Hi, one of the big toy chains wants a toy quadcopter with a propeller guard, for children learning to fly in the living room and, on calm days, in the garden. Plan for 100,000 a year. They review suppliers every year and look at returns first. So a parent must be able to change a broken propeller with a small screwdriver, and we must be able to change a dead motor on our repair bench. It should look like a little spaceship, and a child should see from across the room which end is the front.

With everything that sticks out it has to fit in 340 x 340 x 60 mm, and it may weigh 120 g at most, ready to fly. It runs on 3.7 V, takes no more than 16 W in a hover and flies for 6 minutes on a charge. The battery is charged outside the aircraft. Even at the end of a flight, full throttle should lift a quarter more than the aircraft weighs. It answers to our existing 2.4 GHz hand transmitter, out to 25 m. When it drifts sideways into walls and curtains, they should meet the guard and not the blades. On a hard landing, count on five times its weight on one corner. It takes off from carpet and short grass, in air up to 35 °C.

We're a normal toy factory: a tool room, moulding, blow moulding, die casting, stamping, wire forming, small turned parts, painting, printing, die cutting and electronics assembly. Around us are suppliers for motors, cells, bearings, springs, tubes, profiles, connectors and screws. Use whichever suits.

**Design reasoning**

## 16 W sets the weight

Power is tighter than the 120 g limit. I expect a 131 mm propeller to lift 27 g at 3,700 rpm, with its motor drawing 1.5 A at 72% duty. Four lift 108 g and take 4 × 1.5 × 0.72 = 4.3 A, or 16.0 W at 3.7 V. So I aim for 100 g.

Other cases:

- Full throttle: 43 g (0.42 N) from each propeller at 4,700 rpm, an estimate.
- Hard landing: 5 × 120 g = 5.9 N on one foot, 128 mm from the centre.

## Three choices that fix the layout

| Choice | Taken | Alternative | Why it loses |
| --- | --- | --- | --- |
| Rotors | 131 mm, geared | 65 mm, driven directly | At 120 g the ideal hover power is 1.8 W a rotor against 0.9 W, so the battery power about doubles |
| Guard | One four-lobed ring, 1,214 mm round, 6.9 g | Four closed rings, 4 × 2π × 76.9 = 1,933 mm | 11 g at the same section, and no more than 10 mm outside the blades |
| Arms | Carbon tube, 3 mm square, 2 mm bore, 0.58 g | Solid moulded ABS arm | At 40 MPa it must be 4.3 mm square: 1.2 g over the same 64 mm, and no way for the leads |

The landing bends the tube where it leaves the hull: 5.9 N × 89 mm / 3.98 mm³ = 132 MPa, which pultruded carbon, good for some 1,000 MPa along its fibres, carries easily.

The rotors stand on a 156 mm square. That leaves 25 mm between neighbouring discs.

## Turning a large propeller with a small motor

The motor is a brushed coreless one, 8.5 × 20 mm. Directly on its shaft, the propeller would ask for five times the torque it gives. One spur stage of 10 and 56 teeth, module 0.3, closes the gap.

| At full throttle | Needed | Given |
| --- | --- | --- |
| Propeller torque | 7.7 mN m | 1.54 × 5.6 × 0.9 = 7.8 mN m |
| Motor speed | 4,700 × 5.6 = 26,300 rpm | (3 V − 2.4 A × 0.46 Ω) / 3.7 V × 50,000 = 25,600 rpm |

The speed is 3% short on paper, so the thrust needs a bench test. The tooth force is only 1.54 / 1.5 = 1.0 N, or about 1.0 / (2 × 0.3 × 0.3) = 6 MPa at a tooth's root with a form factor of 0.3, which plastic teeth carry; their wear needs an endurance run.

The shaft runs in two 3 × 6 × 2 mm ball bearings, 18.9 mm apart between centres. In flight the wheel's hub pushes the lower bearing up against a shoulder in the pod, so the bearing's press fit carries no thrust.

## One pod for motor, bearings and foot

The gear centres must hold at 9.93 mm, so one moulding carries both the motor and the shaft. The can may reach about 75 °C, an estimate. That is close to where ABS softens, so pod and cap are nylon, and two windows of 4 × 9 mm cool the can. The seat grips by 0.02 mm, so that a worn motor pulls out by hand. A cap with one screw keeps it down.

The foot is an open loop outboard of the gear. An open wheel would pick up grass and a child's hair, so a nylon cup, glued over the housing's skirt, shuts each gear in from below. It reaches down to 8.7 mm above the floor; inside it, the shaft and wheel hub end at 10 mm. The motor still comes out upward, pinion and all.

## A guard that is light, and therefore soft

The ring is 2.2 × 2.4 mm and runs at the height of the blade tips, 22 mm outside them. Eight struts of 3.4 × 2 mm pass about 9 mm under the blades. Four collars slip over the pods, and lips on the motor caps hold them down, so the guard needs no screws of its own.

This lightness has a price. I estimate that 1 N pushes a lobe in by 6 mm, and that the guard yields at about 5.4 N. So the ring needs room: only 6 mm outside the blades, a lobe would take up 1 N × 6 mm / 2 = 3 mJ before it reached them, which is 114 g at 0.23 m/s. Closing 22 mm takes 3.7 N.

## Battery, board and leads

The cell holds 500 mAh at 25C, or 12.5 A, and its protection circuit passes 12 A; full throttle takes 9.6 A. It slides into a cradle under the hull from behind. Its plug hangs free beside the cradle, and pulling it isolates everything.

Each motor's two 0.7 mm leads run through the boom's 2 mm bore to a plug on the central board. Grooves in the hull's sockets let that plug through ahead of the boom. The aerial is a quarter wave, 300 / 2.4 / 4 = 31 mm, and lies in the plastic nose.

A blocked motor would draw 3.7 / 0.46 = 8 A through a 3 A connector. I therefore set the control software a limit of 2.6 A a motor; when one stays at it for 0.3 s, all four must stop.

## Pieces and how they are made

At this volume moulds suit every plastic piece. They ask for walls near 1 mm and draft of mostly 0.6 to 1 degree.

| Pieces | Material | Process and what it asks |
| --- | --- | --- |
| Hull | ABS | Injection moulding; a slide for each boom socket |
| Deck, cradle, intakes | ABS | Injection moulding; the cradle's strap needs a slide |
| Shell, fairings, thrusters, cockpit | ABS | Injection moulding; the cockpit is painted silver |
| Propellers | ABS | Injection moulding; two hands, edges 0.6 mm thick so that they fill |
| Guard, pods, gear covers, motor caps, pinions | PA6 | Injection moulding; slides in the pod |
| Main gears | Acetal | Injection moulding, ring gate on the hub so that it runs true |
| Rotor shafts | Steel C45 | Ground tube, sawn, knurled and cross-drilled |
| Control board | FR4 | Four-layer board, placed and reflowed |
| Pads | Foam | Die cut |

Booms, motors, bearings, cell, connectors and 18 tapping screws are bought.

## Assembly and repair

1. Build each arm on the bench: bearings, shaft and wheel, motor, gear cover, boom, leads.
2. Bond the four arms into the hull in a jig that keeps the shafts parallel.
3. Fit the board, plug in the motors, run each one alone, and screw on the cradle.
4. Glue the fairings on, then screw down the cover: deck, intakes, thrusters, shell and cockpit, glued together beforehand.
5. Slip on the guard, screw down the caps, fit the propellers, and slide in the battery.

A propeller comes off with one cross screw. For a motor, the bench removes propeller, cap and cover, and unlatches two contacts from the plug.

## Check against the brief

The model doesn't yet have the one change that this table asks for before release: it still has the separate cover and fairings.

| Target | Verdict |
| --- | --- |
| 340 × 340 × 60 mm | Met: 337 × 337 × 54.3 |
| 120 g | Not shown yet: 100 g planned, but about 114 g when the pieces are added up, an estimate only 5% under the limit; the lighter skin must go in, and the aircraft is then to be weighed |
| 16 W in a hover | Missed on the estimate: the motors alone take 16.0 W at 108 g, so at 114 g they take 16.0 W × (114 / 108)^1.5 = 17.4 W. Before release, one blow-moulded skin of 0.5 mm, about 4 g, must replace the cover and fairings, about 15 g: 114 − 15 + 4 = 103 g, and 16.0 W × (103 / 108)^1.5 = 14.9 W. How so thin a skin takes its screws, and how the thrusters and intakes are blown in one with it, has to be worked out. The board adds 0.04 A × 3.7 V = 0.15 W; these are estimates, so weight and hover current must be measured |
| 6 minutes | Missed on the estimate: 0.5 Ah / 4.7 A = 6.4 minutes to empty, but 6.4 × 0.9 = 5.8 minutes if the last tenth of the charge can't be flown; the lighter skin must bring 14.9 W / 3.7 V = 4.0 A, or 7.5 minutes to empty and 7.5 × 0.9 = 6.8 flown, which is to be tested |
| Lift 1.25 × weight at the end | To be tested: 172 / 114 = 1.5 on a full cell, about 1.3 estimated at the end, and thin air at 35 °C takes some of that; the lighter skin must bring 1.3 × 114 / 103 = 1.4 |
| 3.7 V, charged outside | Met: one 3.7 V cell, which unplugs and slides out |
| 25 m range | To be tested; the radio must also speak your hand transmitter's protocol, which I still need from you |
| Side bumps meet the guard | To be tested: on the estimate, a lobe takes up 3.7 N × 22 mm / 2 = 41 mJ before it reaches the blades, which is 114 g at 0.8 m/s; a drift of 0.5 m/s brings 14 mJ. In a faster bump the ring still reaches the blades, which can then hurt a child, so bump tests at drifting speed must confirm its size and distance. For faster bumps the hazard stays open until the control software limits the speed or stops the propellers at the knock. A curtain can fold in past a ring 2.4 mm high, so curtains must be tried too |
| Hard landing | To be tested: the boom holds, but the hull's socket has under 1 mm of plastic over it, whose stress must be worked out first, and the plastic thickened if it is too high |
| Carpet and short grass | To be tested: a cover encloses each gear and keeps hair and grass out, but take-off from both has to be tried |
| Air at 35 °C | To be tested: motor cans and gyro run warm |
| Repairs | Propeller met: one cross screw. Motor to be tried on first mouldings, whose tolerance can exceed the seat's 0.02 mm grip |
| Front seen from afar | To be tried across a room: red propellers in front, dark grey behind, but turning blades blur; if they fade, the nose needs a bright colour |
| Little spaceship | Drawn with cockpit, thrusters and fins, which the blown skin must keep |
| 100,000 a year | Moulding suits it; the bonding jig's pace is to be tested |

One more trade-off: all four motor plugs are alike. A swapped pair reverses no motor, but the controller then commands the wrong arm. Running each motor alone in step 3, before the propellers go on, must catch that.

design.py (build123d, millimetres) builds the pieces and their assembly, and ends with product, the parts list, where each made piece names the folder of its shop programs. Its other words: bodies: what moves as one, the first standing still; joins: how the copies of a body hold; joints: a tree, each at 0 in the pose drawn; couples: gears, screws, belts and cables; cables: drawn only; order: each copy with the way it comes from, and how far; show: about six seconds of the product at work; yearly: how many are made in a year; spec: the ratings, loads, sizes and flows of such a product; drives: what moves each axis; balances: it walks, flies, swims or balances. Part 1 of 2:

FILE: design.py
"""Toy quadcopter with four geared rotors and a one-piece propeller guard.

The nose points to -y, and the aircraft's own left is +x. Heights are measured from the floor.
Pods, caps and booms are drawn with x pointing outward along their arm, from the rotor's axis.
"""
import math

from build123d import *


# ---- Layout
ROTOR_XY = 78  # the rotors stand on a square of 156
ARM = ROTOR_XY * math.sqrt(2)
# name, direction of the arm, angle of the blades, hand (1: anticlockwise from above)
ROTORS = [("front left", -45, 23, -1), ("front right", -135, 2, 1), ("rear right", 135, -1, -1), ("rear left", 45, 77, 1)]
WALL, COVER_WALL = 1.0, 1.1
DRAFT, LEAST_DRAFT = 1.0, 0.6
LEAD_IN = 0.3
GAP = 0.2  # between mouldings that lie side by side
BEARING_GRIP, MOTOR_GRIP, PLUG_GRIP = 0.07, 0.02, 0.02  # interference of the push fits; a motor pulls out by hand
BOOM_PLAY, COLLAR_PLAY = 0.08, 0.1  # for the glue round a boom, and for the guard to slip onto a pod

# ---- Tapping screws 1.4, pan head
SCREW_D, SCREW_HEAD_D, SCREW_HEAD_H = 1.4, 2.7, 1.15
BOARD_SCREW_L, CAP_SCREW_L, NOSE_SCREW_L, PROP_SCREW_L, DECK_SCREW_L, CRADLE_SCREW_L = 4, 5, 5, 6, 7, 5
PILOT_D, CLEAR_D, BOSS_D, WELL_D = 1.1, 1.7, 3.4, 3.2
PEG_D, PEG_HOLE_D = 2.0, 2.3  # glued pegs

# ---- Boom: pultruded carbon-fibre tube, square with a round bore; it is left undrilled, since a hole would split it
BOOM_W, BOOM_L, BOOM_Z = 3, 64, 29  # both ends are bonded into sockets
BOOM_BORE, BOOM_TIP_X = 2, -21
WIRE_WAY = BOOM_BORE - 0.2  # plastic keeps the leads off the tube's edge
PLUG_WAY = (4.6, 1.9)  # a motor's plug passes the hull's socket, along a groove in each side
BOOM_ROOT_R = ARM + BOOM_TIP_X - BOOM_L
SOCKET_W = BOOM_W + 2 * WALL
SOCKET_BOTTOM, SOCKET_TOP = BOOM_Z - SOCKET_W / 2, BOOM_Z + SOCKET_W / 2

# ---- Spur stage 5.6 : 1
MODULE, PINION_TEETH, GEAR_TEETH = 0.3, 10, 56
PRESSURE_ANGLE, SHIFT, BACKLASH = 20, 0.4, 0.06  # the backlash comes off the wheel's teeth
RATIO = GEAR_TEETH / PINION_TEETH
MOTOR_X = -(MODULE * (PINION_TEETH + GEAR_TEETH) / 2 + 0.03)
GEAR_Z, GEAR_FACE, GEAR_RIM_D = 13.5, 2, 13.8
GEAR_HUB_D, GEAR_HUB_BELOW = 5.4, 3.5
GEAR_WINDOWS, GEAR_WINDOW_R, GEAR_SPOKE = 6, (3.8, 6.2), 1.8
PINION_Z, PINION_FACE, PINION_HUB_D, PINION_HUB_H, PINION_BORE = 13, 3, 2.4, 0.8, 0.95

# ---- Coreless motor 8.5 x 20
MOTOR_D, MOTOR_L, MOTOR_SHAFT_D, MOTOR_SHAFT_OUT, MOTOR_Z = 8.5, 20, 1, 5.2, 17.5
MOTOR_TOP = MOTOR_Z + MOTOR_L

# ---- Rotor shaft and its ball bearings MR63
BEARING_BORE, BEARING_D, BEARING_W, INNER_RING_D, BALL_D = 3, 6, 2, 4.2, 0.8
SHAFT_D, SHAFT_BORE, SHAFT_L, SHAFT_Z = 3, 1.6, 37, GEAR_Z - GEAR_HUB_BELOW  # tube that is sold ground to g6, thick enough to knurl
KNURL_D, KNURL_L, SHAFT_HOLE_D = 3.08, 5, 1.5  # the knurl is drawn smooth
END_PLAY = 0.25  # at each bearing; the press's stepped punch bears on the wheel's web and stops on the shaft's end
SHAFT_END_ROOM = 0.5  # over the shaft's upper end: only the cross hole places the propeller

# ---- Pod
PLATE_Z = MOTOR_Z - WALL  # underside of the housing's roof, and of the lower bearing
HOUSING_R, HOUSING_BOTTOM, HOUSING_TOP = 10, 13, 18.5
POD_SPOKES = 6
FOOT_RIB_W, FOOT_RIB_H, FOOT_RIB_ANGLE = 1.8, 3.5, 20  # two ribs tie the foot's bars to the bearing tube
TUBE_D, TUBE_TOP, COLLAR_Z = 9, 37.4, 31.5
TUBE_WAIST_Z = (PLATE_Z + TUBE_TOP) / 2
TUBE_BORE, SPIGOT_D, CAN_SEAT_H, PINION_HOLE_D = 5.2, 8, 2.5, 4.5
CAN_SOCKET_D, CAN_SOCKET_DRAFT, CAN_SOCKET_LEDGE, CAP_Z = 10.8, 0.8, 0.1, 34
WEB_W, WEB_TOP, COLLAR_WAY = 4.6, COLLAR_Z - 0.5, 4  # above the web, socket and cap are open toward the guard's collar
CAN_WINDOW_W, CAN_WINDOW_Z = 4, (20.5, 29.5)
POD_MOUTH_X, CAP_SCREW_X, WELL_FLOOR_R = -31, -23, 3
MOUTH_BAND_L, MOUTH_BAND_H = 2.5, 0.3
BUTTRESS_X = (15.5, 16)  # foot and head of the buttress under the boom socket
GEAR_COVER_WALL, GEAR_COVER_RIM, GEAR_COVER_LAP, GEAR_COVER_LEAN = 0.8, 0.7, 2, 2  # a cup under the gear, drawn in toward its floor
FOOT_SIDE = [(8, HOUSING_BOTTOM), (11.5, HOUSING_BOTTOM), (16.4, 0), (18.6, 0), (13, HOUSING_TOP), (8, HOUSING_TOP)]
FOOT_TOP_W, FOOT_SOLE_W, FOOT_BAR, FOOT_R = 9.5, 14, 2.1, 5.8

# ---- Motor cap
CAP_D, CAP_TOP, CAP_EAR_W, CAP_EAR_TOP = 10.6, MOTOR_TOP + COVER_WALL, 4.6, 36
CAP_LIP_W, CAP_LIP_R, CAP_SLOT_X = 5, 3.9, (-19, -10.5)
CAP_VENT_X, CAP_VENT_Y, CAP_VENT_Z = (-11, -8), 2.6, 35.2  # the can shows through both shoulders
CAP_LUG_X, CAP_LUG_Y, CAP_LUG_TOP = -12.5, (3.3, 5.2), 40

# ---- Propeller
PROP_R, TIP_R = 65.5, 2.5
BLADE_EDGE = 0.6  # thick enough for the melt to fill
# radius; y and z of the leading edge; y and z of the trailing edge; camber; thickness
BLADE_ROOT = [(0, 5.3, 49, -5.3, 49, 0.9, 2.8), (4, 5.6, 49.5, -5.7, 48.2, 1.1, 2.5), (8, 6.1, 50, -8.3, 46.3, 1.4, 2), (12.5, 6.3, 50.2, -11.7, 44, 1.6, 1.6)]
BLADE = [BLADE_ROOT[-1], (30, 5.7, 49.8, -9.5, 44.8, 1.2, 1.3), (50, 5.1, 49.2, -6.9, 45.7, 0.8, 1.1), (PROP_R + 1, 4.7, 48.6, -4.7, 46.4, 0.6, 1)]
STEM_D, STEM_Z, STEM_TOP, HUB_HOLE_D = 6, TUBE_TOP + END_PLAY, 49.5, 1.6
PROP_SCREW_Z, PROP_SCREW_SEAT, PROP_SEAT_D = 40.5, 3.1, 2.8

# ---- Guard
LOBE_XY, LOBE_R, WAIST_R = 75.5, 92, 52
RING_Z, RING_W, RING_H, RING_EDGE_R = 47.5, 2.2, 2.4, 0.6
STRUT_W, STRUT_T, STRUT_SKEW = 3.4, 2, 6  # each strut is turned so many degrees toward the waist
STRUT_ROOT_Z, STRUT_KNEE_Z, STRUT_KNEE_R, STRUT_LEAN = 33.5, 34.5, 7, 8
GUSSET_W, GUSSET_H = 6, 4
COLLAR_D = 10.4  # it slips over the pod's spigot, and lies between the tube's shoulder and the cap's lip

# ---- Hull
HULL_TOP, HULL_FLOOR = SOCKET_TOP, 22
# y, half width at the rim, half width and height of the bottom
HULL = [(-62.5, 8.2, 7.2, 29.3), (-52.5, 13, 9.5, 26), (-35, 17.5, 15.5, HULL_FLOOR), (-22, 13.5, 13, HULL_FLOOR),
        (-16.5, 19, 18.5, HULL_FLOOR), (16.5, 19, 18.5, HULL_FLOOR), (22, 13.5, 13, HULL_FLOOR)]
FLANGE = [(16.5, -34), (19, -33), (21.5, -37.5), (24.5, -30), (27, -25), (34, 17), (30, 21), (20, 24.5), (4, 26)]
BARB_X, BARB_Y, BARB_Z = 21.5, (-36, -22), 27
HULL_MOUTH_R, HULL_SOCKET_W = 39, PLUG_WAY[0] + 2 * COVER_WALL  # a boom's socket
VENTS, VENT_W, VENT_L, VENT_Y = 4, 1.5, 8, -28
NOSE_SCREW, NOSE_SCREW_Z = (13, -42), 36.5
DECK_SCREW, DECK_SCREW_Z = (23, -2), 35

# ---- Deck
DECK_Z, DECK_SKIRT = 37, 0.8
DECK_FOOT = [(15, -26.5), (22.2, -28.5), (21.5, -22), (28, 12), (30.5, 18), (29.5, 21), (20, 24.5), (4, 26)]
DECK_TOP = [(15, -22.5), (21.5, -25.5), (21.2, -22), (27.7, 12), (26.5, 14.5), (23.5, 16), (19, 22.5), (4, 24.5)]
DECK_OPENING = (20, 14, -13)  # width, length, y
TAIL_W, TAIL_Y, TAIL_H = 2.4, (13, 30), 1

# ---- Shell: y; x and z of the top crease; x and z of the shoulder; x of the rim
SHELL = [(-64.5, 7, 34, 8, 33, 8.5), (-61.5, 7.2, 37.5, 9.4, 34.5, 9.9), (-52.5, 6.2, 42, 12.2, 35.5, 13.5), (-47.5, 9.5, 43, 14.5, 36, 15.5),
         (-35, 11, 44.5, 17, 36.5, 18.5), (-23, 12.2, 45.5, 15, 38, 15.5), (-11, 6.5, 52, 16, 42.5, 18.5), (-4, 10, 50.5, 17.5, 43, 20.5),
         (9, 14, 44, 20.5, 41, 23), (15.5, 16, 42, 22.5, 39.5, 25), (23, 19, 39, 28.5, 36.5, 30.5), (29.5, 25, 37, 32, 35, 33), (33, 29, 34.4, 31, 34, 31.5)]
BODY_TOP = 54.3
BAY = [(11.5, -4), (15, 9), (20, 24), (30, 33.5), (30, 40)]  # the opening between the horns
SHELL_WINDOW = (14, 19, -31)  # width, length, y

# ---- Cockpit: half width and height of its ridge, at the shell's rows from y = -52.5 to -11
COCKPIT_SEAT = SHELL[2:7]
COCKPIT_RIDGE = [(5, 43.3), (4.2, 47), (2, 54), (3.8, BODY_TOP), (5.4, 53.3)]
COCKPIT_RIM = 0.8
COCKPIT_PEG_Y = (-44, -18)

# ---- Side fairing: y; x and z of the inner edge; of the ridge; of the outer edge
FAIRING = [(-34.5, 29, 33.5, 29.7, 34, 30.5, 33.2), (-32, 26.3, 35.5, 29.3, 36, 31.5, 33.5), (-25.5, 22.3, 38, 24.8, 39, 28, 34), (-22, 21.7, 38.5, 23.8, 39.5, 28.5, 34),
           (12, 28.2, 37.3, 30.3, 38, 34.3, 33.5), (18, 31, 35, 33, 35.7, 35.3, 33.5), (20, 34, 34, 34.8, 34.3, 35.6, 33.5)]
FAIRING_PEGS = [(26.2, -15), (30.2, 6)]

# ---- Thrusters: y, inner x, x and z of the crest, outer x
THRUSTER = [(-1, 0.5, 5, 52, 11.8), (6, 0.6, 5, 52.3, 12.8), (14, 1.3, 5.3, 50, 13.2), (22, 1.8, 5.3, 46.3, 12), (28, 2.2, 4.8, 43, 8.8), (35.5, 2.8, 4, 39, 5.4)]
SCOOP = [(-1, 44), (6.5, 53)]  # y and z of the slanted mouth
FIN, FIN_H = [(11, 20), (15, 21), (16.5, 23.5), (11.5, 30.5), (8, 26)], 2.5
THRUSTER_PEG = (6, 17)
INTAKE_X, INTAKE_Z, INTAKE_D, INTAKE_BORE, INTAKE_END = 5.2, 46.5, 5.7, 3.4, 8
BULKHEAD_Y, BULKHEAD_W, BULKHEAD_TOP, BULKHEAD_TAB = -2.2, 21, 44.5, 8

# ---- Control board and its plugs
BOARD_W, BOARD_L, BOARD_T, BOARD_CORNER, BOARD_Z = 32, 37, 1, 4, 26.3
BOARD_TOP = BOARD_Z + BOARD_T
BOARD_SCREWS = [(0, -15.5), (0, 15.5)]
PAD_W, PAD_T, PAD_R, PAD_X = 7, 3, 1, 6  # foam pads, squeezed to the gap under the board
PAD_STEP, PAD_STEP_H = (22, 10), 1  # the hull's floor rises under them
HEADER_R, HEADER_PITCH, HEADER, HEADER_FLOOR = 16, 1.2, (4.5, 4.2, 1.4), 0.2  # Molex Pico-EZmate 78171, two ways; the leads leave toward the centre
MOTOR_PLUG, MOTOR_PLUG_KEY = (3.9, 3.2, 1.35), 0.5  # its latching bumps are left off
SUPPLY_PADS, SUPPLY_HOLE_D = [(14.2, -5), (14.2, -8.2)], 1.3
ANTENNA_PAD, ANTENNA_HOLE_D, ANTENNA_L = (-2.7, -13.9), 0.8, 31
LAMP, LAMP_WINDOW_X, LAMP_WINDOW_D = (-14.5, 4), -15.8, 3  # the status lamp, under the board, shines down through the hull
WIRE_D, SUPPLY_WIRE_D = 0.7, 1.7

# ---- Battery, cradle and battery plugs
CELL_W, CELL_L, CELL_T, CELL_Y = 25, 43, 8, -17
BAY_W, BAY_L, BAY_H, BAY_FLARE = 26, 45.2, 9.2, (0.6, 2.5)  # room for a cell 25.5 x 44 x 8.8; two foam pads take up the play
CRADLE_WALL, CRADLE_FLOOR, CRADLE_EAR_W, CRADLE_SCREW_R = 1.2, 1.5, 4.4, 27
CRADLE_SCREW_XY = CRADLE_SCREW_R / math.sqrt(2)
CELL_Z = HULL_FLOOR - BAY_H
CRADLE_Z = CELL_Z - CRADLE_FLOOR
CATCH_Y = CELL_Y + CELL_L + GAP
BAY_FRONT, CRADLE_END = CATCH_Y - BAY_L, CATCH_Y - 2
CATCH_W, CATCH_L, CATCH_H, CATCH_RAMP, CATCH_SLOT = 12, 19, 1.5, 3.5, 1.5  # about 4.5 N free the cell
STOP_L, STOP_GAP = 4, 1.7  # a strap under the tongue stops it 0.5 further on
# The battery's plug and socket, Amass XT30U, hang free on their leads beside the cradle, where fingers can pinch both
JACK, JACK_BEVEL, JACK_X, JACK_Y, JACK_Z = (10.2, 10.5, 5.2), 1.5, 26.3, 0, 12
SUPPLY_PLUG_L, SUPPLY_PLUG_IN, SUPPLY_SHROUD, SUPPLY_PITCH = 4.5, 6, 0.65, 5
SLEEVE_D, SLEEVE_L = 3.4, 4  # shrunk over the solder cups
JACK_WAY = (JACK[2] + 0.6, JACK[0] + 0.8, 14.6, -7)  # width, length, x and y of the socket's way through the hull

UP = (Align.CENTER, Align.CENTER, Align.MIN)


def tan(degrees):
    return math.tan(math.radians(degrees))


def both_sides(half):
    """A closed outline from its right half, which is listed anticlockwise."""
    return [*half, *[(-x, y) for x, y in reversed(half)]]


def pair(point):
    return [point, (-point[0], point[1])]


def inset(corners, by):
    """An anticlockwise outline with each side moved inward."""
    moved = []
    for before, here, after in zip([corners[-1], *corners], corners, [*corners[1:], corners[0]]):
        a, b = [Vector(p[1] - q[1], q[0] - p[0]).normalized() for p, q in ((before, here), (here, after))]
        point = Vector(here) + (a + b) * (by / (1 + a.dot(b)))
        moved.append((point.X, point.Y))
    return moved


def skin(sections, ruled=True):
    """A loft through closed outlines in space."""
    return Solid.make_loft([Wire.make_polygon(corners) for corners in sections], ruled)


def block(foot, z0, top, z1):
    """A drafted block from one outline in plan to another."""
    return skin([[(x, y, z) for x, y in outline] for outline, z in ((foot, z0), (top, z1))])


def slab(x0, x1, y0, y1, z0, z1, draft=DRAFT):
    """An oblong that tapers from z0 toward z1."""
    outline = [(x0, y0), (x1, y0), (x1, y1), (x0, y1)]
    return block(outline, z0, inset(outline, abs(z1 - z0) * tan(draft)), z1)


def arch(y, half, base, wall=0.0):
    """A symmetric section at y that stands on base. With a wall it is the room inside, open toward the base."""
    way = 1 if half[-1][1] > base else -1
    outline = both_sides([(x, (z - base) * way) for x, z in half])
    room = inset(outline, wall)
    for k in (0, -1):
        room[k] = (room[k][0], -wall)
    return [(x, y, base + h * way) for x, h in room]


def between(rows, y):
    """The row at y, on the straight line between its neighbours."""
    a, b = next((a, b) for a, b in zip(rows, rows[1:]) if y <= b[0])
    return tuple(p + (q - p) * (y - a[0]) / (b[0] - a[0]) for p, q in zip(a, b))


def shortened(rows, front, rear):
    """The same rows with both ends drawn in."""
    y0, y1 = rows[0][0] + front, rows[-1][0] - rear
    return [between(rows, y0), *[row for row in rows if y0 < row[0] < y1], between(rows, y1)]


def post(d, z0, z1, draft=DRAFT):
    """A round boss or pin, d across at z0, that tapers toward z1."""
    way = 1 if z1 > z0 else -1
    return Solid.make_cone(d / 2, d / 2 - abs(z1 - z0) * tan(draft), abs(z1 - z0), Plane((0, 0, z0), z_dir=(0, 0, way)))


def way_along(sizes):
    """A passage along x at the booms' height, through (x, width, height)."""
    return skin([[(x, s * w / 2, BOOM_Z + t * h / 2) for s, t in ((-1, -1), (1, -1), (1, 1), (-1, 1))] for x, w, h in sizes])


def square_way(sizes):
    """A square passage, from (x, width) to (x, width)."""
    return way_along([(x, w, w) for x, w in sizes])


def boom_seat(floor, mouth):
    """The socket for a boom, with its lead-in."""
    way = math.copysign(1, mouth - floor)
    return square_way([(floor, BOOM_W + BOOM_PLAY), (mouth - way * LEAD_IN, BOOM_W + BOOM_PLAY), (mouth, BOOM_W + BOOM_PLAY + LEAD_IN)])


def teeth(count, shift, backlash=0.0):
    """The outline of an involute spur gear, with one tooth on +x."""
    pitch, alpha = MODULE * count / 2, math.radians(PRESSURE_ANGLE)
    base, tip, root = pitch * math.cos(alpha), pitch + MODULE * (1 + shift), pitch - MODULE * (1.25 - shift)
    start = max(base, root + 0.05)

    def flank(r, side, tooth):
        roll = math.acos(base / max(r, start))
        half = (MODULE * (math.pi / 2 + 2 * shift * math.tan(alpha)) - backlash) / (2 * pitch) + math.tan(alpha) - alpha - math.tan(roll) + roll
        angle = 2 * math.pi * tooth / count + side * half
        return r * math.cos(angle), r * math.sin(angle)

    with BuildSketch() as outline:
        with BuildLine():
            for k in range(count):
                Line(flank(root, -1, k), flank(start, -1, k))
                ThreePointArc(*[flank(r, -1, k) for r in (start, (start + tip) / 2, tip)])
                Line(flank(tip, -1, k), flank(tip, 1, k))
                ThreePointArc(*[flank(r, 1, k) for r in (tip, (start + tip) / 2, start)])
                Polyline(flank(start, 1, k), flank(root, 1, k), flank(root, -1, k + 1))
        make_face()
    return outline.sketch


def windows(radii, count, spoke):
    """The windows between the spokes of a wheel."""
    with BuildSketch() as ring:
        Circle(radii[1])
        Circle(radii[0], mode=Mode.SUBTRACT)
        with PolarLocations(0, count):
            Rectangle(radii[1] + 1, spoke, align=(Align.MIN, Align.CENTER), mode=Mode.SUBTRACT)
        fillet(ring.vertices(), 0.6)
    return ring.sketch


# ---------------------------------------------------------------- Rotor drive

def camber_point(row, s):
    """A point of a blade's mean line, from the leading edge (s = 0) to the trailing edge (s = 1)."""
    x, y0, z0, y1, z1, camber, _ = row
    return Vector(x, y0 + (y1 - y0) * s, z0 + (z1 - z0) * s + 4 * camber * s * (1 - s))


def aerofoil(row):
    spots = (0, 0.05, 0.2, 0.5, 0.8, 0.95, 1)
    half = [Vector(0, 0, BLADE_EDGE + (row[-1] - BLADE_EDGE) * math.sqrt(4 * s * (1 - s))) / 2 for s in spots]
    upper, lower = [[camber_point(row, s) + h * side for s, h in zip(spots, half)] for side in (1, -1)]
    past = BLADE_EDGE / 3 / abs(row[3] - row[1])  # both edges are rounded, so that they don't cut
    return Wire([Edge.make_spline(upper), Edge.make_three_point_arc(upper[-1], camber_point(row, 1 + past), lower[-1]),
                 Edge.make_spline(lower[::-1]), Edge.make_three_point_arc(lower[0], camber_point(row, -past), upper[0])])


def blade_spans(hand):
    """The rows of one blade, the hub and the other blade."""
    def opposite(rows):
        return [(-x, -y1, z1, -y0, z0, camber, t) for x, y0, z0, y1, z1, camber, t in reversed(rows)]

    spans = [opposite(BLADE), opposite(BLADE_ROOT[1:]) + BLADE_ROOT, BLADE]
    return [[(x, y0 * hand, z0, y1 * hand, z1, camber, t) for x, y0, z0, y1, z1, camber, t in rows] for rows in spans]


def make_propeller(hand):
    tip, floor = between(BLADE, PROP_R - TIP_R), SHAFT_Z + SHAFT_L + SHAFT_END_ROOM
    with BuildPart() as propeller:
        for rows in blade_spans(hand):
            add(Solid.make_loft([aerofoil(row) for row in rows]))
        # blunt tips with round corners
        with BuildSketch():
            with PolarLocations(0, 2):
                with Locations((PROP_R - TIP_R, 0)):
                    Rectangle(4 * TIP_R, 20, align=(Align.MIN, Align.CENTER))
                with Locations((PROP_R - TIP_R, hand * (tip[1] + tip[3]) / 2)):
                    RectangleRounded(2 * TIP_R + 0.4, tip[1] - tip[3] + 0.2, TIP_R, mode=Mode.SUBTRACT)
        extrude(amount=2 * RING_Z, mode=Mode.SUBTRACT)
        # the stem bears on the bearing's inner ring only
        with BuildSketch(Plane.XZ):
            Polygon((0, STEM_Z), (INNER_RING_D / 2, STEM_Z), (STEM_D / 2 - 0.1, STEM_Z + 0.6), (STEM_D / 2 + 0.1, STEM_TOP), (0, STEM_TOP), align=None)
        revolve(axis=Axis.Z)
        with BuildSketch(Plane.XZ):
            Polygon((0, STEM_Z), (BEARING_BORE / 2 + 0.15, STEM_Z), (BEARING_BORE / 2 + 0.02, STEM_Z + LEAD_IN), (BEARING_BORE / 2 + 0.02, floor),
                    (HUB_HOLE_D / 2, floor), (HUB_HOLE_D / 2, STEM_TOP + 3), (0, STEM_TOP + 3), align=None)
        revolve(axis=Axis.Z, mode=Mode.SUBTRACT)
        # cross screw, on a seat that keeps its point inside the stem
        with Locations(Plane((0, -PROP_SCREW_SEAT, PROP_SCREW_Z), z_dir=(0, -1, 0))):
            Cylinder(PROP_SEAT_D / 2, 1, align=(Align.CENTER, Align.CENTER, Align.MAX))
            Cylinder(PILOT_D / 2, 3 * STEM_D, mode=Mode.SUBTRACT)
    return propeller.part


def make_rotor_shaft():
    with BuildPart() as shaft:
        Cylinder(SHAFT_D / 2, SHAFT_L, align=UP)
        Cylinder(KNURL_D / 2, KNURL_L, align=UP)
        ends = shaft.edges().filter_by(GeomType.CIRCLE).group_by(Axis.Z)
        chamfer(ends[0] + ends[-1], LEAD_IN)
        Hole(SHAFT_BORE / 2)
        with Locations(Plane((0, 0, PROP_SCREW_Z - SHAFT_Z), z_dir=(0, 1, 0))):
            Cylinder(SHAFT_HOLE_D / 2, 2 * SHAFT_D, mode=Mode.SUBTRACT)
    return shaft.part


def make_main_gear():
    top, bore = PLATE_Z - END_PLAY - GEAR_Z, BEARING_BORE / 2
    with BuildPart() as gear:
        extrude(teeth(GEAR_TEETH, -SHIFT, BACKLASH), amount=GEAR_FACE)
        with Locations((0, 0, WALL)):
            Cylinder(GEAR_RIM_D / 2, GEAR_FACE, align=UP, mode=Mode.SUBTRACT)
        extrude(windows(GEAR_WINDOW_R, GEAR_WINDOWS, GEAR_SPOKE), amount=GEAR_FACE, mode=Mode.SUBTRACT)
        # the hub's upper end lifts the lower bearing's inner ring
        with BuildSketch(Plane.XZ):
            Polygon((0, -GEAR_HUB_BELOW), (GEAR_HUB_D / 2 - 0.1, -GEAR_HUB_BELOW), (GEAR_HUB_D / 2, 0), (GEAR_HUB_D / 2, top - 0.6), (INNER_RING_D / 2, top), (0, top), align=None)
        revolve(axis=Axis.Z)
        with BuildSketch(Plane.XZ):
            Polygon((0, -GEAR_HUB_BELOW), (bore, -GEAR_HUB_BELOW), (bore, top - LEAD_IN), (bore + 0.15, top), (0, top), align=None)
        revolve(axis=Axis.Z, mode=Mode.SUBTRACT)
    return gear.part


def make_pinion():
    with BuildPart() as pinion:
        extrude(teeth(PINION_TEETH, SHIFT), amount=PINION_FACE)
        Cylinder(PINION_HUB_D / 2, PINION_FACE + PINION_HUB_H, align=UP)
        with Locations((0, 0, PINION_FACE + PINION_HUB_H)):
            CounterSinkHole(PINION_BORE / 2, PINION_BORE / 2 + 0.15, counter_sink_angle=60)
    return pinion.part


def make_motor_can():
    with BuildPart() as can:
        Cylinder(MOTOR_D / 2, MOTOR_L, align=UP)
        fillet(can.edges().filter_by(GeomType.CIRCLE), 0.3)
        Cylinder(MOTOR_SHAFT_D / 2 + 0.02, MOTOR_L - 2, align=UP, mode=Mode.SUBTRACT)
    return can.part


def make_motor_rotor():
    # only the shaft of the armature is drawn, without its knurl
    with BuildPart() as rotor:
        with Locations((0, 0, -MOTOR_SHAFT_OUT)):
            Cylinder(MOTOR_SHAFT_D / 2, MOTOR_SHAFT_OUT + MOTOR_L - 2.05, align=UP)
    return rotor.part


def make_ring(outer):
    """One ring of a ball bearing."""
    # the balls and their cage are drawn as one bead on the outer ring
    bore, outside = (INNER_RING_D + 0.1, BEARING_D) if outer else (BEARING_BORE, INNER_RING_D)
    with BuildPart() as ring:
        Cylinder(outside / 2, BEARING_W, align=UP)
        Hole(bore / 2)
        chamfer(ring.edges().filter_by(GeomType.CIRCLE), 0.08)
        with Locations((0, 0, BEARING_W / 2)):
            Torus((BEARING_BORE + BEARING_D) / 4, BALL_D / 2 + (0 if outer else 0.02), mode=Mode.ADD if outer else Mode.SUBTRACT)
    return ring.part


def make_screw(length):
    with BuildPart() as screw:
        with BuildSketch(Plane.XZ):
            Polygon((0, -length), (0.15, -length), (SCREW_D / 2, 0.8 * SCREW_D - length), (SCREW_D / 2, 0), (SCREW_HEAD_D / 2, 0),
                    (SCREW_HEAD_D / 2, 0.65), (0.95, SCREW_HEAD_H), (0, SCREW_HEAD_H), align=None)
        revolve(axis=Axis.Z)
        with BuildSketch(Plane.XY.offset(SCREW_HEAD_H)):
            Rectangle(1.5, 0.35)
            Rectangle(0.35, 1.5)
        extrude(amount=-0.6, mode=Mode.SUBTRACT)
    return screw.part


# ---------------------------------------------------------------- Arm

def make_boom():
    with BuildPart() as boom:
        with BuildSketch(Plane.YZ):
            Rectangle(BOOM_W, BOOM_W)
            Circle(BOOM_BORE / 2, mode=Mode.SUBTRACT)
        extrude(amount=BOOM_L)
    return boom.part


def housing_plan(inward, z):
    """The gear housing in plan: a drop round the gear and the motor."""
    big, small = HOUSING_R - inward, CAN_SOCKET_D / 2 + CAN_SOCKET_LEDGE - inward
    c = (big - small) / MOTOR_X
    s = math.sqrt(1 - c * c)
    with BuildSketch(Plane.XY.offset(z)) as plan:
        with BuildLine():
            ThreePointArc((big * c, -big * s), (big, 0), (big * c, big * s))
            Line((big * c, big * s), (MOTOR_X + small * c, small * s))
            ThreePointArc((MOTOR_X + small * c, small * s), (MOTOR_X - small, 0), (MOTOR_X + small * c, -small * s))
            Line((MOTOR_X + small * c, -small * s), (big * c, -big * s))
        make_face()
    return plan.sketch


def loop_foot():
    outline = both_sides([(FOOT_SOLE_W / 2, 0), (FOOT_TOP_W / 2, HOUSING_TOP)])
    sole, top = inset(outline, FOOT_BAR)[:2]
    with BuildPart() as foot:
        with BuildSketch(Plane.XZ) as side:
            Polygon(*FOOT_SIDE, align=None)
            fillet(side.vertices().group_by(Axis.Y)[-1].sort_by(Axis.X)[-1], 2.5)
            fillet(side.vertices().group_by(Axis.Y)[0].sort_by(Axis.X)[-1], 0.7)
        extrude(amount=FOOT_SOLE_W, both=True)
        with BuildSketch(Plane.YZ) as front:
            Polygon(*outline, align=None)
            fillet(front.vertices().group_by(Axis.Y)[0], FOOT_R)
        extrude(amount=2 * HOUSING_R, mode=Mode.INTERSECT)
        with BuildSketch(Plane.YZ) as window:
            Polygon(*both_sides([sole, (top[0] - GAP, HOUSING_TOP)]), align=None)
            fillet(window.vertices().group_by(Axis.Y)[0], FOOT_R - FOOT_BAR)
        extrude(amount=2 * HOUSING_R, mode=Mode.SUBTRACT)
    return foot.part


def can_room():
    """The room for the 8.5 mm motor: a straight seat grips the can's lower end; the cap grips its upper end and holds it down."""
    can = (MOTOR_D - MOTOR_GRIP) / 2
    with BuildPart() as room:
        with BuildSketch(Plane.XZ):
            Polygon((0, PLATE_Z), (PINION_HOLE_D / 2, PLATE_Z), (PINION_HOLE_D / 2, MOTOR_Z), (can, MOTOR_Z), (can, MOTOR_Z + CAN_SEAT_H),
                    (can + 0.05, MOTOR_Z + CAN_SEAT_H + 0.5), (can + 0.2, CAP_Z - LEAD_IN), (can + 0.3, CAP_Z), (0, CAP_Z), align=None)
        revolve(axis=Axis.Z)
    return room.part


def make_pod():
    seat, slope = (BEARING_D - BEARING_GRIP) / 2, (MOTOR_Z - HOUSING_BOTTOM) * tan(DRAFT)
    well = MOTOR_X - CAN_SOCKET_D / 2 - 0.2
    with BuildPart() as pod:
        # gear housing: a roof with a skirt below, and a rim and spokes above
        loft([housing_plan(slope, HOUSING_BOTTOM), housing_plan(0, MOTOR_Z)])
        extrude(housing_plan(0, MOTOR_Z), amount=HOUSING_TOP - MOTOR_Z)
        add(loop_foot())
        loft([housing_plan(0.9 * WALL - slope, HOUSING_BOTTOM), housing_plan(0.9 * WALL, PLATE_Z)], mode=Mode.SUBTRACT)
        with BuildSketch(Plane.XY.offset(MOTOR_Z)):
            add(housing_plan(WALL, 0))
            with PolarLocations(0, POD_SPOKES):
                Rectangle(HOUSING_R, WALL, align=(Align.MIN, Align.CENTER), mode=Mode.SUBTRACT)
        extrude(amount=HOUSING_TOP - MOTOR_Z, mode=Mode.SUBTRACT)
        rib = [(0, MOTOR_Z), (HOUSING_R + 0.8, MOTOR_Z), (HOUSING_R + 0.8, HOUSING_TOP), (TUBE_D / 2, HOUSING_TOP + FOOT_RIB_H), (0, HOUSING_TOP + FOOT_RIB_H)]
        with Locations(Rot(0, 0, FOOT_RIB_ANGLE), Rot(0, 0, -FOOT_RIB_ANGLE)):
            add(skin([[(x, side * (FOOT_RIB_W / 2 - (z - MOTOR_Z) * tan(2 * DRAFT)), z) for x, z in rib] for side in (-1, 1)]))
        # bearing tube, with a spigot for the guard's collar
        add(post(TUBE_D, MOTOR_Z, COLLAR_Z, LEAST_DRAFT))
        add(post(SPIGOT_D, COLLAR_Z, TUBE_TOP, LEAST_DRAFT))
        chamfer(pod.edges().group_by(Axis.Z)[-1], 0.2)
        # motor socket, and the web that ties it to the tube; the web stays clear of the gate's scar on the guard's collar
        with Locations((MOTOR_X, 0)):
            add(post(CAN_SOCKET_D, MOTOR_Z, CAP_Z, CAN_SOCKET_DRAFT))
        add(slab(MOTOR_X, 0, -WEB_W / 2, WEB_W / 2, MOTOR_Z, WEB_TOP))
        add(slab(MOTOR_X, -TUBE_D / 2, -COLLAR_WAY / 2, COLLAR_WAY / 2, WEB_TOP, CAP_Z, -DRAFT), mode=Mode.SUBTRACT)
        # boom socket, with a band round its mouth and the boss for the cap's screw
        with Locations((POD_MOUTH_X, 0, BOOM_Z)):
            Box(MOTOR_X - POD_MOUTH_X, SOCKET_W, SOCKET_W, align=(Align.MIN, Align.CENTER, Align.CENTER))
        band = SOCKET_W + 2 * MOUTH_BAND_H
        add(square_way([(POD_MOUTH_X, SOCKET_W - MOUTH_BAND_H), (POD_MOUTH_X + 2 * MOUTH_BAND_H, band), (POD_MOUTH_X + MOUTH_BAND_L - MOUTH_BAND_H, band), (POD_MOUTH_X + MOUTH_BAND_L, SOCKET_W - MOUTH_BAND_H)]))
        add(block(both_sides([(SOCKET_W / 2 + 0.12, -MOTOR_X), (SOCKET_W / 2 + 0.12, BUTTRESS_X[0])]), MOTOR_Z,
                  both_sides([(SOCKET_W / 2, -MOTOR_X), (SOCKET_W / 2, BUTTRESS_X[1])]), SOCKET_BOTTOM).rotate(Axis.Z, 90))
        with Locations((CAP_SCREW_X, 0)):
            add(post(BOSS_D, SOCKET_TOP, CAP_Z))
        with Locations((CAP_SCREW_X, 0, CAP_Z)):
            CounterSinkHole(PILOT_D / 2, SCREW_D / 2 + 0.1, CAP_Z - BOOM_Z)
        add(boom_seat(BOOM_TIP_X, POD_MOUTH_X), mode=Mode.SUBTRACT)
        # the well for the motor's leads; its curved floor turns them into the boom
        with BuildSketch(Plane.XZ) as chute:
            with Locations((BOOM_TIP_X, BOOM_Z - WIRE_WAY / 2)):
                Rectangle(well - BOOM_TIP_X, SOCKET_TOP - BOOM_Z + WIRE_WAY / 2, align=Align.MIN)
            fillet(chute.vertices().group_by(Axis.Y)[0].sort_by(Axis.X)[-1], WELL_FLOOR_R)
        extrude(amount=WIRE_WAY / 2, both=True, mode=Mode.SUBTRACT)
        # seats of the two MR63 bearings
        with BuildSketch(Plane.XZ):
            Polygon((0, PLATE_Z), (seat + 0.15, PLATE_Z), (seat, PLATE_Z + LEAD_IN), (seat, PLATE_Z + BEARING_W), (TUBE_BORE / 2, PLATE_Z + BEARING_W), (TUBE_BORE / 2 - 0.1, TUBE_WAIST_Z),
                    (TUBE_BORE / 2, TUBE_TOP - BEARING_W), (seat, TUBE_TOP - BEARING_W), (seat, TUBE_TOP - LEAD_IN), (seat + 0.15, TUBE_TOP), (0, TUBE_TOP), align=None)
        revolve(axis=Axis.Z, mode=Mode.SUBTRACT)
        # the motor's room, and the windows that cool it
        with Locations((MOTOR_X, 0)):
            add(can_room(), mode=Mode.SUBTRACT)
        with BuildSketch(Plane.XZ):
            with Locations((MOTOR_X, sum(CAN_WINDOW_Z) / 2)):
                RectangleRounded(CAN_WINDOW_W, CAN_WINDOW_Z[1] - CAN_WINDOW_Z[0], 0.6)
        extrude(amount=CAN_SOCKET_D, both=True, mode=Mode.SUBTRACT)
    return pod.part


def make_gear_cover():
    """A cup that is glued over the housing's skirt, and shuts the gear in from below."""
    floor, top = SHAFT_Z - 2 * END_PLAY, HOUSING_BOTTOM + GEAR_COVER_LAP
    slope, play = (MOTOR_Z - HOUSING_BOTTOM) * tan(DRAFT), BOOM_PLAY / 2
    waist = GEAR_COVER_LAP * tan(DRAFT) - GEAR_COVER_RIM
    with BuildPart() as cover:
        loft([housing_plan(GEAR_COVER_LEAN, floor - GEAR_COVER_WALL), housing_plan(waist, HOUSING_BOTTOM)])
        loft([housing_plan(waist, HOUSING_BOTTOM), housing_plan(-GEAR_COVER_RIM, top)])
        # the skirt stands in the rim, on a narrow ledge
        loft([housing_plan(slope - play, HOUSING_BOTTOM), housing_plan(-play, MOTOR_Z)], mode=Mode.SUBTRACT)
        loft([housing_plan(GEAR_COVER_LEAN + 0.4, floor), housing_plan(0.3, HOUSING_BOTTOM)], mode=Mode.SUBTRACT)
        # the rim stops short of the foot
        with Locations((FOOT_SIDE[0][0] - GAP, 0, HOUSING_BOTTOM)):
            Box(HOUSING_R, 3 * HOUSING_R, 2 * GEAR_COVER_LAP, align=(Align.MIN, Align.CENTER, Align.MIN), mode=Mode.SUBTRACT)
    return cover.part


def cap_vents():
    return [slab(*CAP_VENT_X, *ys, CAP_VENT_Z, CAP_TOP, -3 * DRAFT) for ys in ((CAP_VENT_Y, CAP_D), (-CAP_D, -CAP_VENT_Y))]


def make_motor_cap():
    cheek = [(CAP_SLOT_X[0] - 1.8, CAP_EAR_TOP, 0), (MOTOR_X, CAP_EAR_TOP, 0), (MOTOR_X, CAP_TOP, 0.1), (MOTOR_X - CAP_D / 2 - 1, CAP_TOP, 0.1)]
    with BuildPart() as cap:
        with Locations((MOTOR_X, 0)):
            add(post(CAP_D, CAP_Z, CAP_TOP, LEAST_DRAFT))
        fillet(cap.edges().group_by(Axis.Z)[-1], 0.6)
        # ear for the screw, and two cheeks that shield the leads
        with BuildSketch(Plane.XY.offset(CAP_Z)):
            with Locations(((CAP_SCREW_X + MOTOR_X) / 2, 0)):
                SlotCenterToCenter(MOTOR_X - CAP_SCREW_X, CAP_EAR_W)
        extrude(amount=CAP_EAR_TOP - CAP_Z)
        add(skin([[(x, side * (CAP_EAR_W / 2 - lean), z) for x, z, lean in cheek] for side in (-1, 1)]))
        # a pointed lug on each side
        for side in (-1, 1):
            lug = [(CAP_LUG_Y[0], CAP_Z), (CAP_LUG_Y[1], CAP_Z), (CAP_LUG_Y[1] - 0.1, CAP_LUG_TOP), (CAP_LUG_Y[1] - 0.8, CAP_LUG_TOP), (CAP_LUG_Y[0], CAP_TOP - 0.6)]
            add(skin([[(CAP_LUG_X + face * (COVER_WALL / 2 - (z - CAP_Z) * tan(DRAFT)), side * y, z) for y, z in lug] for face in (-1, 1)]))
        # the lip keeps the guard's collar down
        with BuildSketch(Plane.XY.offset(MOTOR_TOP)):
            with Locations((MOTOR_X, 0)):
                Rectangle(-MOTOR_X - 3.5, CAP_LIP_W, align=(Align.MIN, Align.CENTER))
            Circle(CAP_LIP_R, mode=Mode.SUBTRACT)
        extrude(amount=COVER_WALL)
        with Locations((MOTOR_X, 0)):
            add(post(MOTOR_D - MOTOR_GRIP, MOTOR_TOP, CAP_Z, -LEAST_DRAFT), mode=Mode.SUBTRACT)
            add(post(MOTOR_D + 0.5, CAP_Z, CAP_Z + LEAD_IN, 35), mode=Mode.SUBTRACT)
        add(slab(*CAP_SLOT_X, -BOOM_BORE / 2, BOOM_BORE / 2, CAP_Z, CAP_TOP, -DRAFT), mode=Mode.SUBTRACT)
        add(slab(MOTOR_X, 0, -COLLAR_WAY / 2, COLLAR_WAY / 2, MOTOR_TOP, CAP_Z, -DRAFT), mode=Mode.SUBTRACT)
        add(cap_vents(), mode=Mode.SUBTRACT)
        with Locations((CAP_SCREW_X, 0, CAP_EAR_TOP)):
            Hole(CLEAR_D / 2, CAP_EAR_TOP - CAP_Z)
    return cap.part


# ---------------------------------------------------------------- Guard

def ring_plan(outward):
    """The area inside the guard's centre line, grown outward: four lobes and four waists."""
    waist = LOBE_XY + math.sqrt((LOBE_R + WAIST_R) ** 2 - LOBE_XY ** 2)
    lobe = Vector(LOBE_XY, LOBE_XY)
    touch = lobe + (Vector(waist, 0) - lobe).normalized() * (LOBE_R + outward)
    arcs = [[(touch.X, -touch.Y), (waist - WAIST_R + outward, 0), touch], [touch, lobe + lobe.normalized() * (LOBE_R + outward), (touch.Y, touch.X)]]
    with BuildSketch() as plan:
        with BuildLine():
            for turn in range(0, 360, 90):
                for arc in arcs:
                    ThreePointArc(*[Vector(point).rotate(Axis.Z, turn) for point in arc])
        make_face()
    return plan.sketch


def strut_reach():
    """From a rotor's axis along a strut to the ring's inner edge, where the mould parts."""
    off, way = Vector(1, 1) * (ROTOR_XY - LOBE_XY), Vector(1, 0).rotate(Axis.Z, -STRUT_SKEW)
    return math.sqrt((LOBE_R - RING_W / 2) ** 2 - off.cross(way).Z ** 2) - off.dot(way)


def strut_corners():
    """Root, knee and top of a strut that points along x."""
    reach = strut_reach()
    return [(SPIGOT_D / 2, 0, STRUT_ROOT_Z), (reach - (RING_Z - STRUT_KNEE_Z) * tan(STRUT_LEAN), 0, STRUT_KNEE_Z), (reach, 0, RING_Z)]


def strut_places():
    return [Rot(0, 0, turn) * Pos(ROTOR_XY, ROTOR_XY) * Rot(0, 0, way) for turn in range(0, 360, 90) for way in (-STRUT_SKEW, 90 + STRUT_SKEW)]


def guard_strut():
    root, knee, top = map(Vector, strut_corners())
    with BuildPart() as strut:
        with BuildLine() as path:
            FilletPolyline(root, knee, top, radius=STRUT_KNEE_R)
        with BuildSketch(Plane(root, x_dir=(0, 1, 0), z_dir=knee - root)):
            RectangleRounded(STRUT_W, STRUT_T, STRUT_T / 2 - 0.15)
        sweep(path=path.wire())
        # its outer half flares into the ring
        with BuildSketch(Plane(top, x_dir=(0, 1, 0), z_dir=(top - knee).cross(Vector(0, -1, 0)))):
            Polygon(*both_sides([(STRUT_W / 2 - 0.6, -GUSSET_H), (GUSSET_W / 2, -RING_H / 3), (GUSSET_W / 2, 0)]), align=None)
        extrude(amount=RING_W - RING_EDGE_R)
    return strut.part


def make_guard():
    strut = guard_strut()
    with BuildPart() as guard:
        with BuildSketch(Plane.XY.offset(RING_Z)):
            add(ring_plan(RING_W / 2))
            add(ring_plan(-RING_W / 2), mode=Mode.SUBTRACT)
        extrude(amount=RING_H / 2, both=True)
        levels = guard.edges().group_by(Axis.Z)
        fillet(levels[0] + levels[-1], RING_EDGE_R)
        with Locations(*strut_places()):
            add(strut)
        # collars for the pods' spigots
        with GridLocations(2 * ROTOR_XY, 2 * ROTOR_XY, 2, 2):
            add(post(COLLAR_D, STRUT_ROOT_Z, TUBE_TOP))
            add(post(COLLAR_D, STRUT_ROOT_Z, COLLAR_Z))
            add(post(SPIGOT_D + COLLAR_PLAY, COLLAR_Z, TUBE_TOP, LEAST_DRAFT), mode=Mode.SUBTRACT)
            add(post(SPIGOT_D + 2 * COLLAR_PLAY, COLLAR_Z, COLLAR_Z + LEAD_IN, 20), mode=Mode.SUBTRACT)
    return guard.part


# ---------------------------------------------------------------- Body

def hull_body(wall=0.0):
    sections = [arch(y, [(rim, HULL_TOP), (bottom, z)], HULL_TOP, wall) for y, rim, bottom, z in shortened(HULL, wall, wall)]
    if wall:  # the four corner walls face the booms
        sections = [[(x - math.copysign(0.4 * wall, x) * (16 < abs(y) < 23), y, z) for x, y, z in section] for section in sections]
    sections[-1] = [(x, y - (HULL_TOP - z) * tan(2 * DRAFT), z) for x, y, z in sections[-1]]
    return skin(sections)


def pad_step(wall=0.0):
    x, y = [size / 2 - COVER_WALL + wall for size in PAD_STEP]
    return slab(-x, x, -y, y, HULL_FLOOR, HULL_FLOOR + PAD_STEP_H + wall, 3 * DRAFT)


def make_hull():
    under = HULL_TOP - WALL
    keel = [(BARB_Y[0], under, 0.6), (BARB_Y[0] + 3, BARB_Z, 0.5), (BARB_Y[1] - 0.1, BARB_Z, 0.5), (BARB_Y[1], under, 0.6)]
    with BuildPart() as hull:
        add(hull_body())
        with BuildSketch(Plane.XY.offset(under)):
            Polygon(*both_sides(FLANGE), align=None)
        extrude(amount=WALL)
        # keels under the flange's two points
        with Locations(*pair((BARB_X, 0))):
            add(skin([[(side * half, y, z) for y, z, half in keel] for side in (-1, 1)]))
        # four boom sockets, each over a boss for the cradle
        with PolarLocations(0, 4, 45):
            add(slab(BOOM_ROOT_R - 2, HULL_MOUTH_R, -HULL_SOCKET_W / 2, HULL_SOCKET_W / 2, SOCKET_TOP, SOCKET_BOTTOM - 0.1, LEAST_DRAFT))
            add(slab(BOOM_ROOT_R - 1, CRADLE_SCREW_R, -WALL, WALL, SOCKET_BOTTOM, HULL_FLOOR))
        with PolarLocations(CRADLE_SCREW_R, 4, 45):
            add(post(BOSS_D + 0.4, SOCKET_BOTTOM, HULL_FLOOR))
            add(post(SCREW_D + 0.2, HULL_FLOOR, HULL_FLOOR + LEAD_IN, 40), mode=Mode.SUBTRACT)
            add(post(PILOT_D + 0.05, HULL_FLOOR, HULL_FLOOR - COVER_WALL + CRADLE_SCREW_L + 0.6, LEAST_DRAFT), mode=Mode.SUBTRACT)
        add(hull_body(WALL), mode=Mode.SUBTRACT)
        with PolarLocations(0, 4, 45):
            add(boom_seat(BOOM_ROOT_R, HULL_MOUTH_R), mode=Mode.SUBTRACT)
            add(way_along([(BOOM_ROOT_R - 3, *PLUG_WAY), (HULL_MOUTH_R, *PLUG_WAY)]), mode=Mode.SUBTRACT)
        add(pad_step(COVER_WALL))
        add(pad_step(), mode=Mode.SUBTRACT)
        # bosses for the board, the nose and the deck
        with Locations(*BOARD_SCREWS):
            add(post(BOSS_D, HULL_FLOOR + WALL, BOARD_Z))
            add(post(PILOT_D + 0.05, BOARD_Z, BOARD_TOP - BOARD_SCREW_L - 0.5, LEAST_DRAFT), mode=Mode.SUBTRACT)
        for x, y in pair(NOSE_SCREW):
            boss = Pos(x, y) * post(BOSS_D + 0.1, HULL_FLOOR, NOSE_SCREW_Z - WALL, LEAST_DRAFT)
            add([boss & hull_body(WALL / 2), boss.split(Plane.XY.offset(HULL_TOP))])
        with Locations(*pair(NOSE_SCREW)):
            add(post(PILOT_D + 0.05, NOSE_SCREW_Z - WALL, NOSE_SCREW_Z - NOSE_SCREW_L - 1, LEAST_DRAFT), mode=Mode.SUBTRACT)
        with Locations(*pair(DECK_SCREW)):
            add(post(BOSS_D, under, DECK_SCREW_Z - DECK_SCREW_L - 0.5))
            add(post(PILOT_D + 0.05, HULL_TOP, DECK_SCREW_Z - DECK_SCREW_L - 0.5, LEAST_DRAFT), mode=Mode.SUBTRACT)
        # holes for the fairings' pegs
        with Locations(*[(x, y, HULL_TOP) for peg in FAIRING_PEGS for x, y in pair(peg)]):
            CounterSinkHole(PEG_HOLE_D / 2, PEG_HOLE_D / 2 + 0.2, WALL)
        # a way that passes the battery socket, the lamp's window and cooling slots
        with BuildSketch(Plane.XY.offset(HULL_FLOOR)):
            with Locations(JACK_WAY[2:]):
                RectangleRounded(*JACK_WAY[:2], 0.6)
            with Locations((LAMP_WINDOW_X, LAMP[1])):
                Circle(LAMP_WINDOW_D / 2)
            with Locations((0, VENT_Y)), GridLocations(2 * VENT_W, 0, VENTS, 1):
                SlotOverall(VENT_L, VENT_W, rotation=90)
        extrude(amount=WALL, mode=Mode.SUBTRACT)
        # a lead-in for the cell
        with BuildSketch(Plane.YZ):
            with Locations((HULL[-1][0], HULL_FLOOR)):
                Polygon((0, 0), (0, BAY_FLARE[0]), (-2 * BAY_FLARE[0], 0), align=None)
        extrude(amount=BAY_W / 2 + BAY_FLARE[0], both=True, mode=Mode.SUBTRACT)
    return hull.part


def battery_bay():
    """The room for the cell, with its flared mouth."""
    half, (flare, length) = BAY_W / 2, BAY_FLARE
    plan = both_sides([(half, BAY_FRONT), (half, CRADLE_END - length), (half + flare, CRADLE_END), (half + flare, CATCH_Y)])
    return block(plan, CELL_Z, inset(plan, -BAY_H * tan(LEAST_DRAFT)), HULL_FLOOR)

def make_cradle():
    side = BAY_W / 2 + CRADLE_WALL + (HULL_FLOOR - CRADLE_Z) * tan(LEAST_DRAFT)
    gap, strap = CATCH_W / 2 + CATCH_SLOT, CRADLE_Z - STOP_GAP - CRADLE_FLOOR
    catch = [(CRADLE_END - 1, CRADLE_Z), (CATCH_Y + CATCH_RAMP, CRADLE_Z), (CATCH_Y + CATCH_RAMP, CELL_Z), (CATCH_Y + 0.6, CELL_Z + CATCH_H),
             (CATCH_Y, CELL_Z + CATCH_H), (CATCH_Y, CELL_Z), (CRADLE_END - 1, CELL_Z)]
    with BuildPart() as cradle:
        add(slab(-side, side, BAY_FRONT - CRADLE_WALL - 0.1, CRADLE_END, HULL_FLOOR, CRADLE_Z, LEAST_DRAFT))
        # four ears
        with BuildSketch(Plane.XY.offset(HULL_FLOOR)):
            with GridLocations(0, 2 * CRADLE_SCREW_XY, 1, 2):
                SlotCenterToCenter(2 * CRADLE_SCREW_XY, CRADLE_EAR_W)
            with GridLocations(2 * CRADLE_SCREW_XY, 2 * CRADLE_SCREW_XY, 2, 2):
                Circle(CLEAR_D / 2, mode=Mode.SUBTRACT)
        extrude(amount=-COVER_WALL)
        add(battery_bay(), mode=Mode.SUBTRACT)
        # a tongue in the floor, round at its root, whose catch springs up behind the cell; a window lets the cell cool
        with BuildSketch(Plane.XY.offset(CRADLE_Z)):
            with Locations(*pair(((CATCH_W + CATCH_SLOT) / 2, CATCH_Y))):
                SlotOverall(2 * CATCH_L, CATCH_SLOT, rotation=90)
            with Locations((0, CELL_Y + CELL_L / 5)):
                RectangleRounded(CELL_W - 9, CELL_L / 3, 3)
        extrude(amount=CRADLE_FLOOR, mode=Mode.SUBTRACT)
        with BuildSketch(Plane.YZ):
            Polygon(*catch, align=None)
        extrude(amount=CATCH_W / 2, both=True)
        # the strap that stops the tongue
        with BuildSketch(Plane.XZ.offset(GAP - CRADLE_END)) as stop:
            with Locations((0, CRADLE_Z)):
                Rectangle(2 * (gap + CRADLE_FLOOR), CRADLE_Z - strap, align=(Align.CENTER, Align.MAX))
                fillet(stop.vertices().group_by(Axis.Y)[0], CRADLE_FLOOR)
                Rectangle(2 * gap, STOP_GAP, align=(Align.CENTER, Align.MAX), mode=Mode.SUBTRACT)
        extrude(amount=STOP_L)
    return cradle.part


def deck_body(wall=0.0):
    foot, top = [inset(both_sides(outline), wall) for outline in (DECK_FOOT, DECK_TOP)]
    levels = [(foot, HULL_TOP), (inset(foot, 0.02), HULL_TOP + DECK_SKIRT - wall / 2), (top, DECK_Z - wall)]
    return skin([[(x, y, z) for x, y in outline] for outline, z in levels])


def make_deck():
    with BuildPart() as deck:
        add(deck_body())
        # the tail bar between the thrusters
        add(slab(-TAIL_W / 2, TAIL_W / 2, *TAIL_Y, HULL_TOP, DECK_Z + TAIL_H, 3 * DRAFT))
        add(deck_body(COVER_WALL), mode=Mode.SUBTRACT)
        for x, y in pair(DECK_SCREW):
            add(Pos(x, y) * post(WELL_D + 2 * WALL, DECK_Z, HULL_TOP) & deck_body(WALL / 2))
        with Locations(*pair(DECK_SCREW)):
            add(post(WELL_D, DECK_Z, DECK_SCREW_Z), mode=Mode.SUBTRACT)
            add(post(CLEAR_D + 0.05, HULL_TOP, DECK_SCREW_Z), mode=Mode.SUBTRACT)
        with BuildSketch(Plane.XY.offset(DECK_Z)):
            with Locations((0, DECK_OPENING[2])):
                RectangleRounded(*DECK_OPENING[:2], 2)
            with Locations(*pair(THRUSTER_PEG)):
                Circle(PEG_HOLE_D / 2)
            with Locations((0, BULKHEAD_Y + COVER_WALL / 2)):
                Rectangle(BULKHEAD_TAB + GAP, COVER_WALL + GAP)
        extrude(amount=-COVER_WALL, mode=Mode.SUBTRACT)
    return deck.part


def shell_body(wall=0.0):
    rows = shortened(SHELL, 2 * wall, 3.5 * wall)
    return skin([arch(y, [(rim, HULL_TOP), (x2, z2), (x1, z1)], HULL_TOP, wall) for y, x1, z1, x2, z2, rim in rows])


def bay(grown=0.0):
    outline = inset(both_sides(BAY), -grown)
    return block(inset(outline, 0.4), HULL_TOP - 2, inset(outline, -0.2), BODY_TOP)


def seat_z(y):
    return between(SHELL, y)[2]


def make_shell():
    with BuildPart() as shell:
        add(shell_body())
        add(bay(), mode=Mode.SUBTRACT)
        add(shell_body(COVER_WALL) - bay(COVER_WALL), mode=Mode.SUBTRACT)
        add(deck_body(-GAP / 2), mode=Mode.SUBTRACT)
        # two screws in wells beside the cockpit
        for x, y in pair(NOSE_SCREW):
            add(Pos(x, y) * post(WELL_D + 2.6 * WALL, BODY_TOP - 10, NOSE_SCREW_Z - WALL) & shell_body(WALL / 2))
        with Locations(*pair(NOSE_SCREW)):
            add(post(WELL_D + 0.3, BODY_TOP - 10, NOSE_SCREW_Z), mode=Mode.SUBTRACT)
            add(post(CLEAR_D, NOSE_SCREW_Z, NOSE_SCREW_Z - WALL), mode=Mode.SUBTRACT)
        with BuildSketch(Plane.XY.offset(DECK_Z + 1)):
            with Locations((0, SHELL_WINDOW[2])):
                RectangleRounded(*SHELL_WINDOW[:2], 2)
            with Locations(*[(0, y) for y in COCKPIT_PEG_Y]):
                Circle(PEG_HOLE_D / 2)
        extrude(amount=20, mode=Mode.SUBTRACT)
    return shell.part


def cockpit_rows():
    return [(y, x, z, *ridge) for (y, x, z, *_), ridge in zip(COCKPIT_SEAT, COCKPIT_RIDGE)]


def cockpit_room(wall):
    """The hollow under the cockpit; it runs out through the seat."""
    rows = shortened(cockpit_rows(), 1.5 * wall, 1.5 * wall)
    return skin([arch(y, [(x - 1.5 * wall, z - 0.5), (x - 1.55 * wall, z + 0.05), (ridge - 0.6 * wall, top - 1.2 * wall)], z - 0.5) for y, x, z, ridge, top in rows])


def make_cockpit():
    rows = cockpit_rows()
    with BuildPart() as cockpit:
        add(skin([arch(y, [(x, z), (x - 0.05, z + COCKPIT_RIM), (x - COCKPIT_RIM, z + COCKPIT_RIM + 0.1), (ridge, top)], z) for y, x, z, ridge, top in rows]))
        add(cockpit_room(WALL), mode=Mode.SUBTRACT)
        for y in COCKPIT_PEG_Y:
            with Locations((0, y)):
                add(post(PEG_D + 0.15, between(rows, y)[4] - 0.8, seat_z(y) - 2, LEAST_DRAFT))
    return cockpit.part


def fairing_body(wall=0.0):
    rows = shortened(FAIRING, 6 * wall, 3 * wall)
    sections = [inset([(x2 + 0.1, HULL_TOP), (x2, z2), (x1, z1), (x0 + 0.15, z0), (x0, HULL_TOP)], wall) for _, x0, z0, x1, z1, x2, z2 in rows]
    return skin([[(x, row[0], HULL_TOP - wall if k in (0, 4) else z) for k, (x, z) in enumerate(section)] for row, section in zip(rows, sections)])


def make_fairing(side):
    with BuildPart() as fairing:
        add(fairing_body())
        add(fairing_body(WALL), mode=Mode.SUBTRACT)
        for x, y in FAIRING_PEGS:
            peg = Pos(x, y) * post(PEG_D + 0.2, DECK_Z + 3, HULL_TOP - WALL - 0.5, LEAST_DRAFT)
            add([peg & fairing_body(WALL / 2), peg.split(Plane.XY.offset(HULL_TOP), Keep.BOTTOM)])
        if side < 0:
            mirror(about=Plane.YZ, mode=Mode.REPLACE)
    return fairing.part


def thruster_body(wall=0.0):
    """One cowl, on the +x side."""
    sections = []
    for y, x0, x1, z, x2 in THRUSTER if not wall else [(THRUSTER[0][0] - GAP, *THRUSTER[0][1:]), *THRUSTER[1:-1]]:
        x0, x2, top, base = x0 + 1.05 * wall, x2 - 1.3 * wall, z - 1.2 * wall, DECK_Z - 0.2 * wall
        inside = Edge.make_bezier((x0, y, base), (x0 + 0.08 * (x1 - x0), y, base + 0.8 * (top - base)), (x0 + 0.25 * (x1 - x0), y, top), (x1, y, top))
        outside = Edge.make_bezier((x1, y, top), (x1 + 0.5 * (x2 - x1), y, top), (x1 + 0.85 * (x2 - x1), y, base + 0.6 * (top - base)), (x2, y, base))
        sections.append(Wire([inside, outside, Edge.make_line((x2, y, base), (x0, y, base))]))
    return Solid.make_loft(sections)


def scoop():
    """What is cut from the cowls' front to open their mouths."""
    (y0, z0), (y1, z1) = SCOOP
    with BuildPart() as cut:
        with BuildSketch(Plane.YZ):
            Polygon((y0 - 3, DECK_Z), (y0 + 0.1, DECK_Z), (y0 + 0.3, z0), (y1, z1), (y0 - 3, z1), align=None)
        extrude(amount=BULKHEAD_W, both=True)
    return cut.part
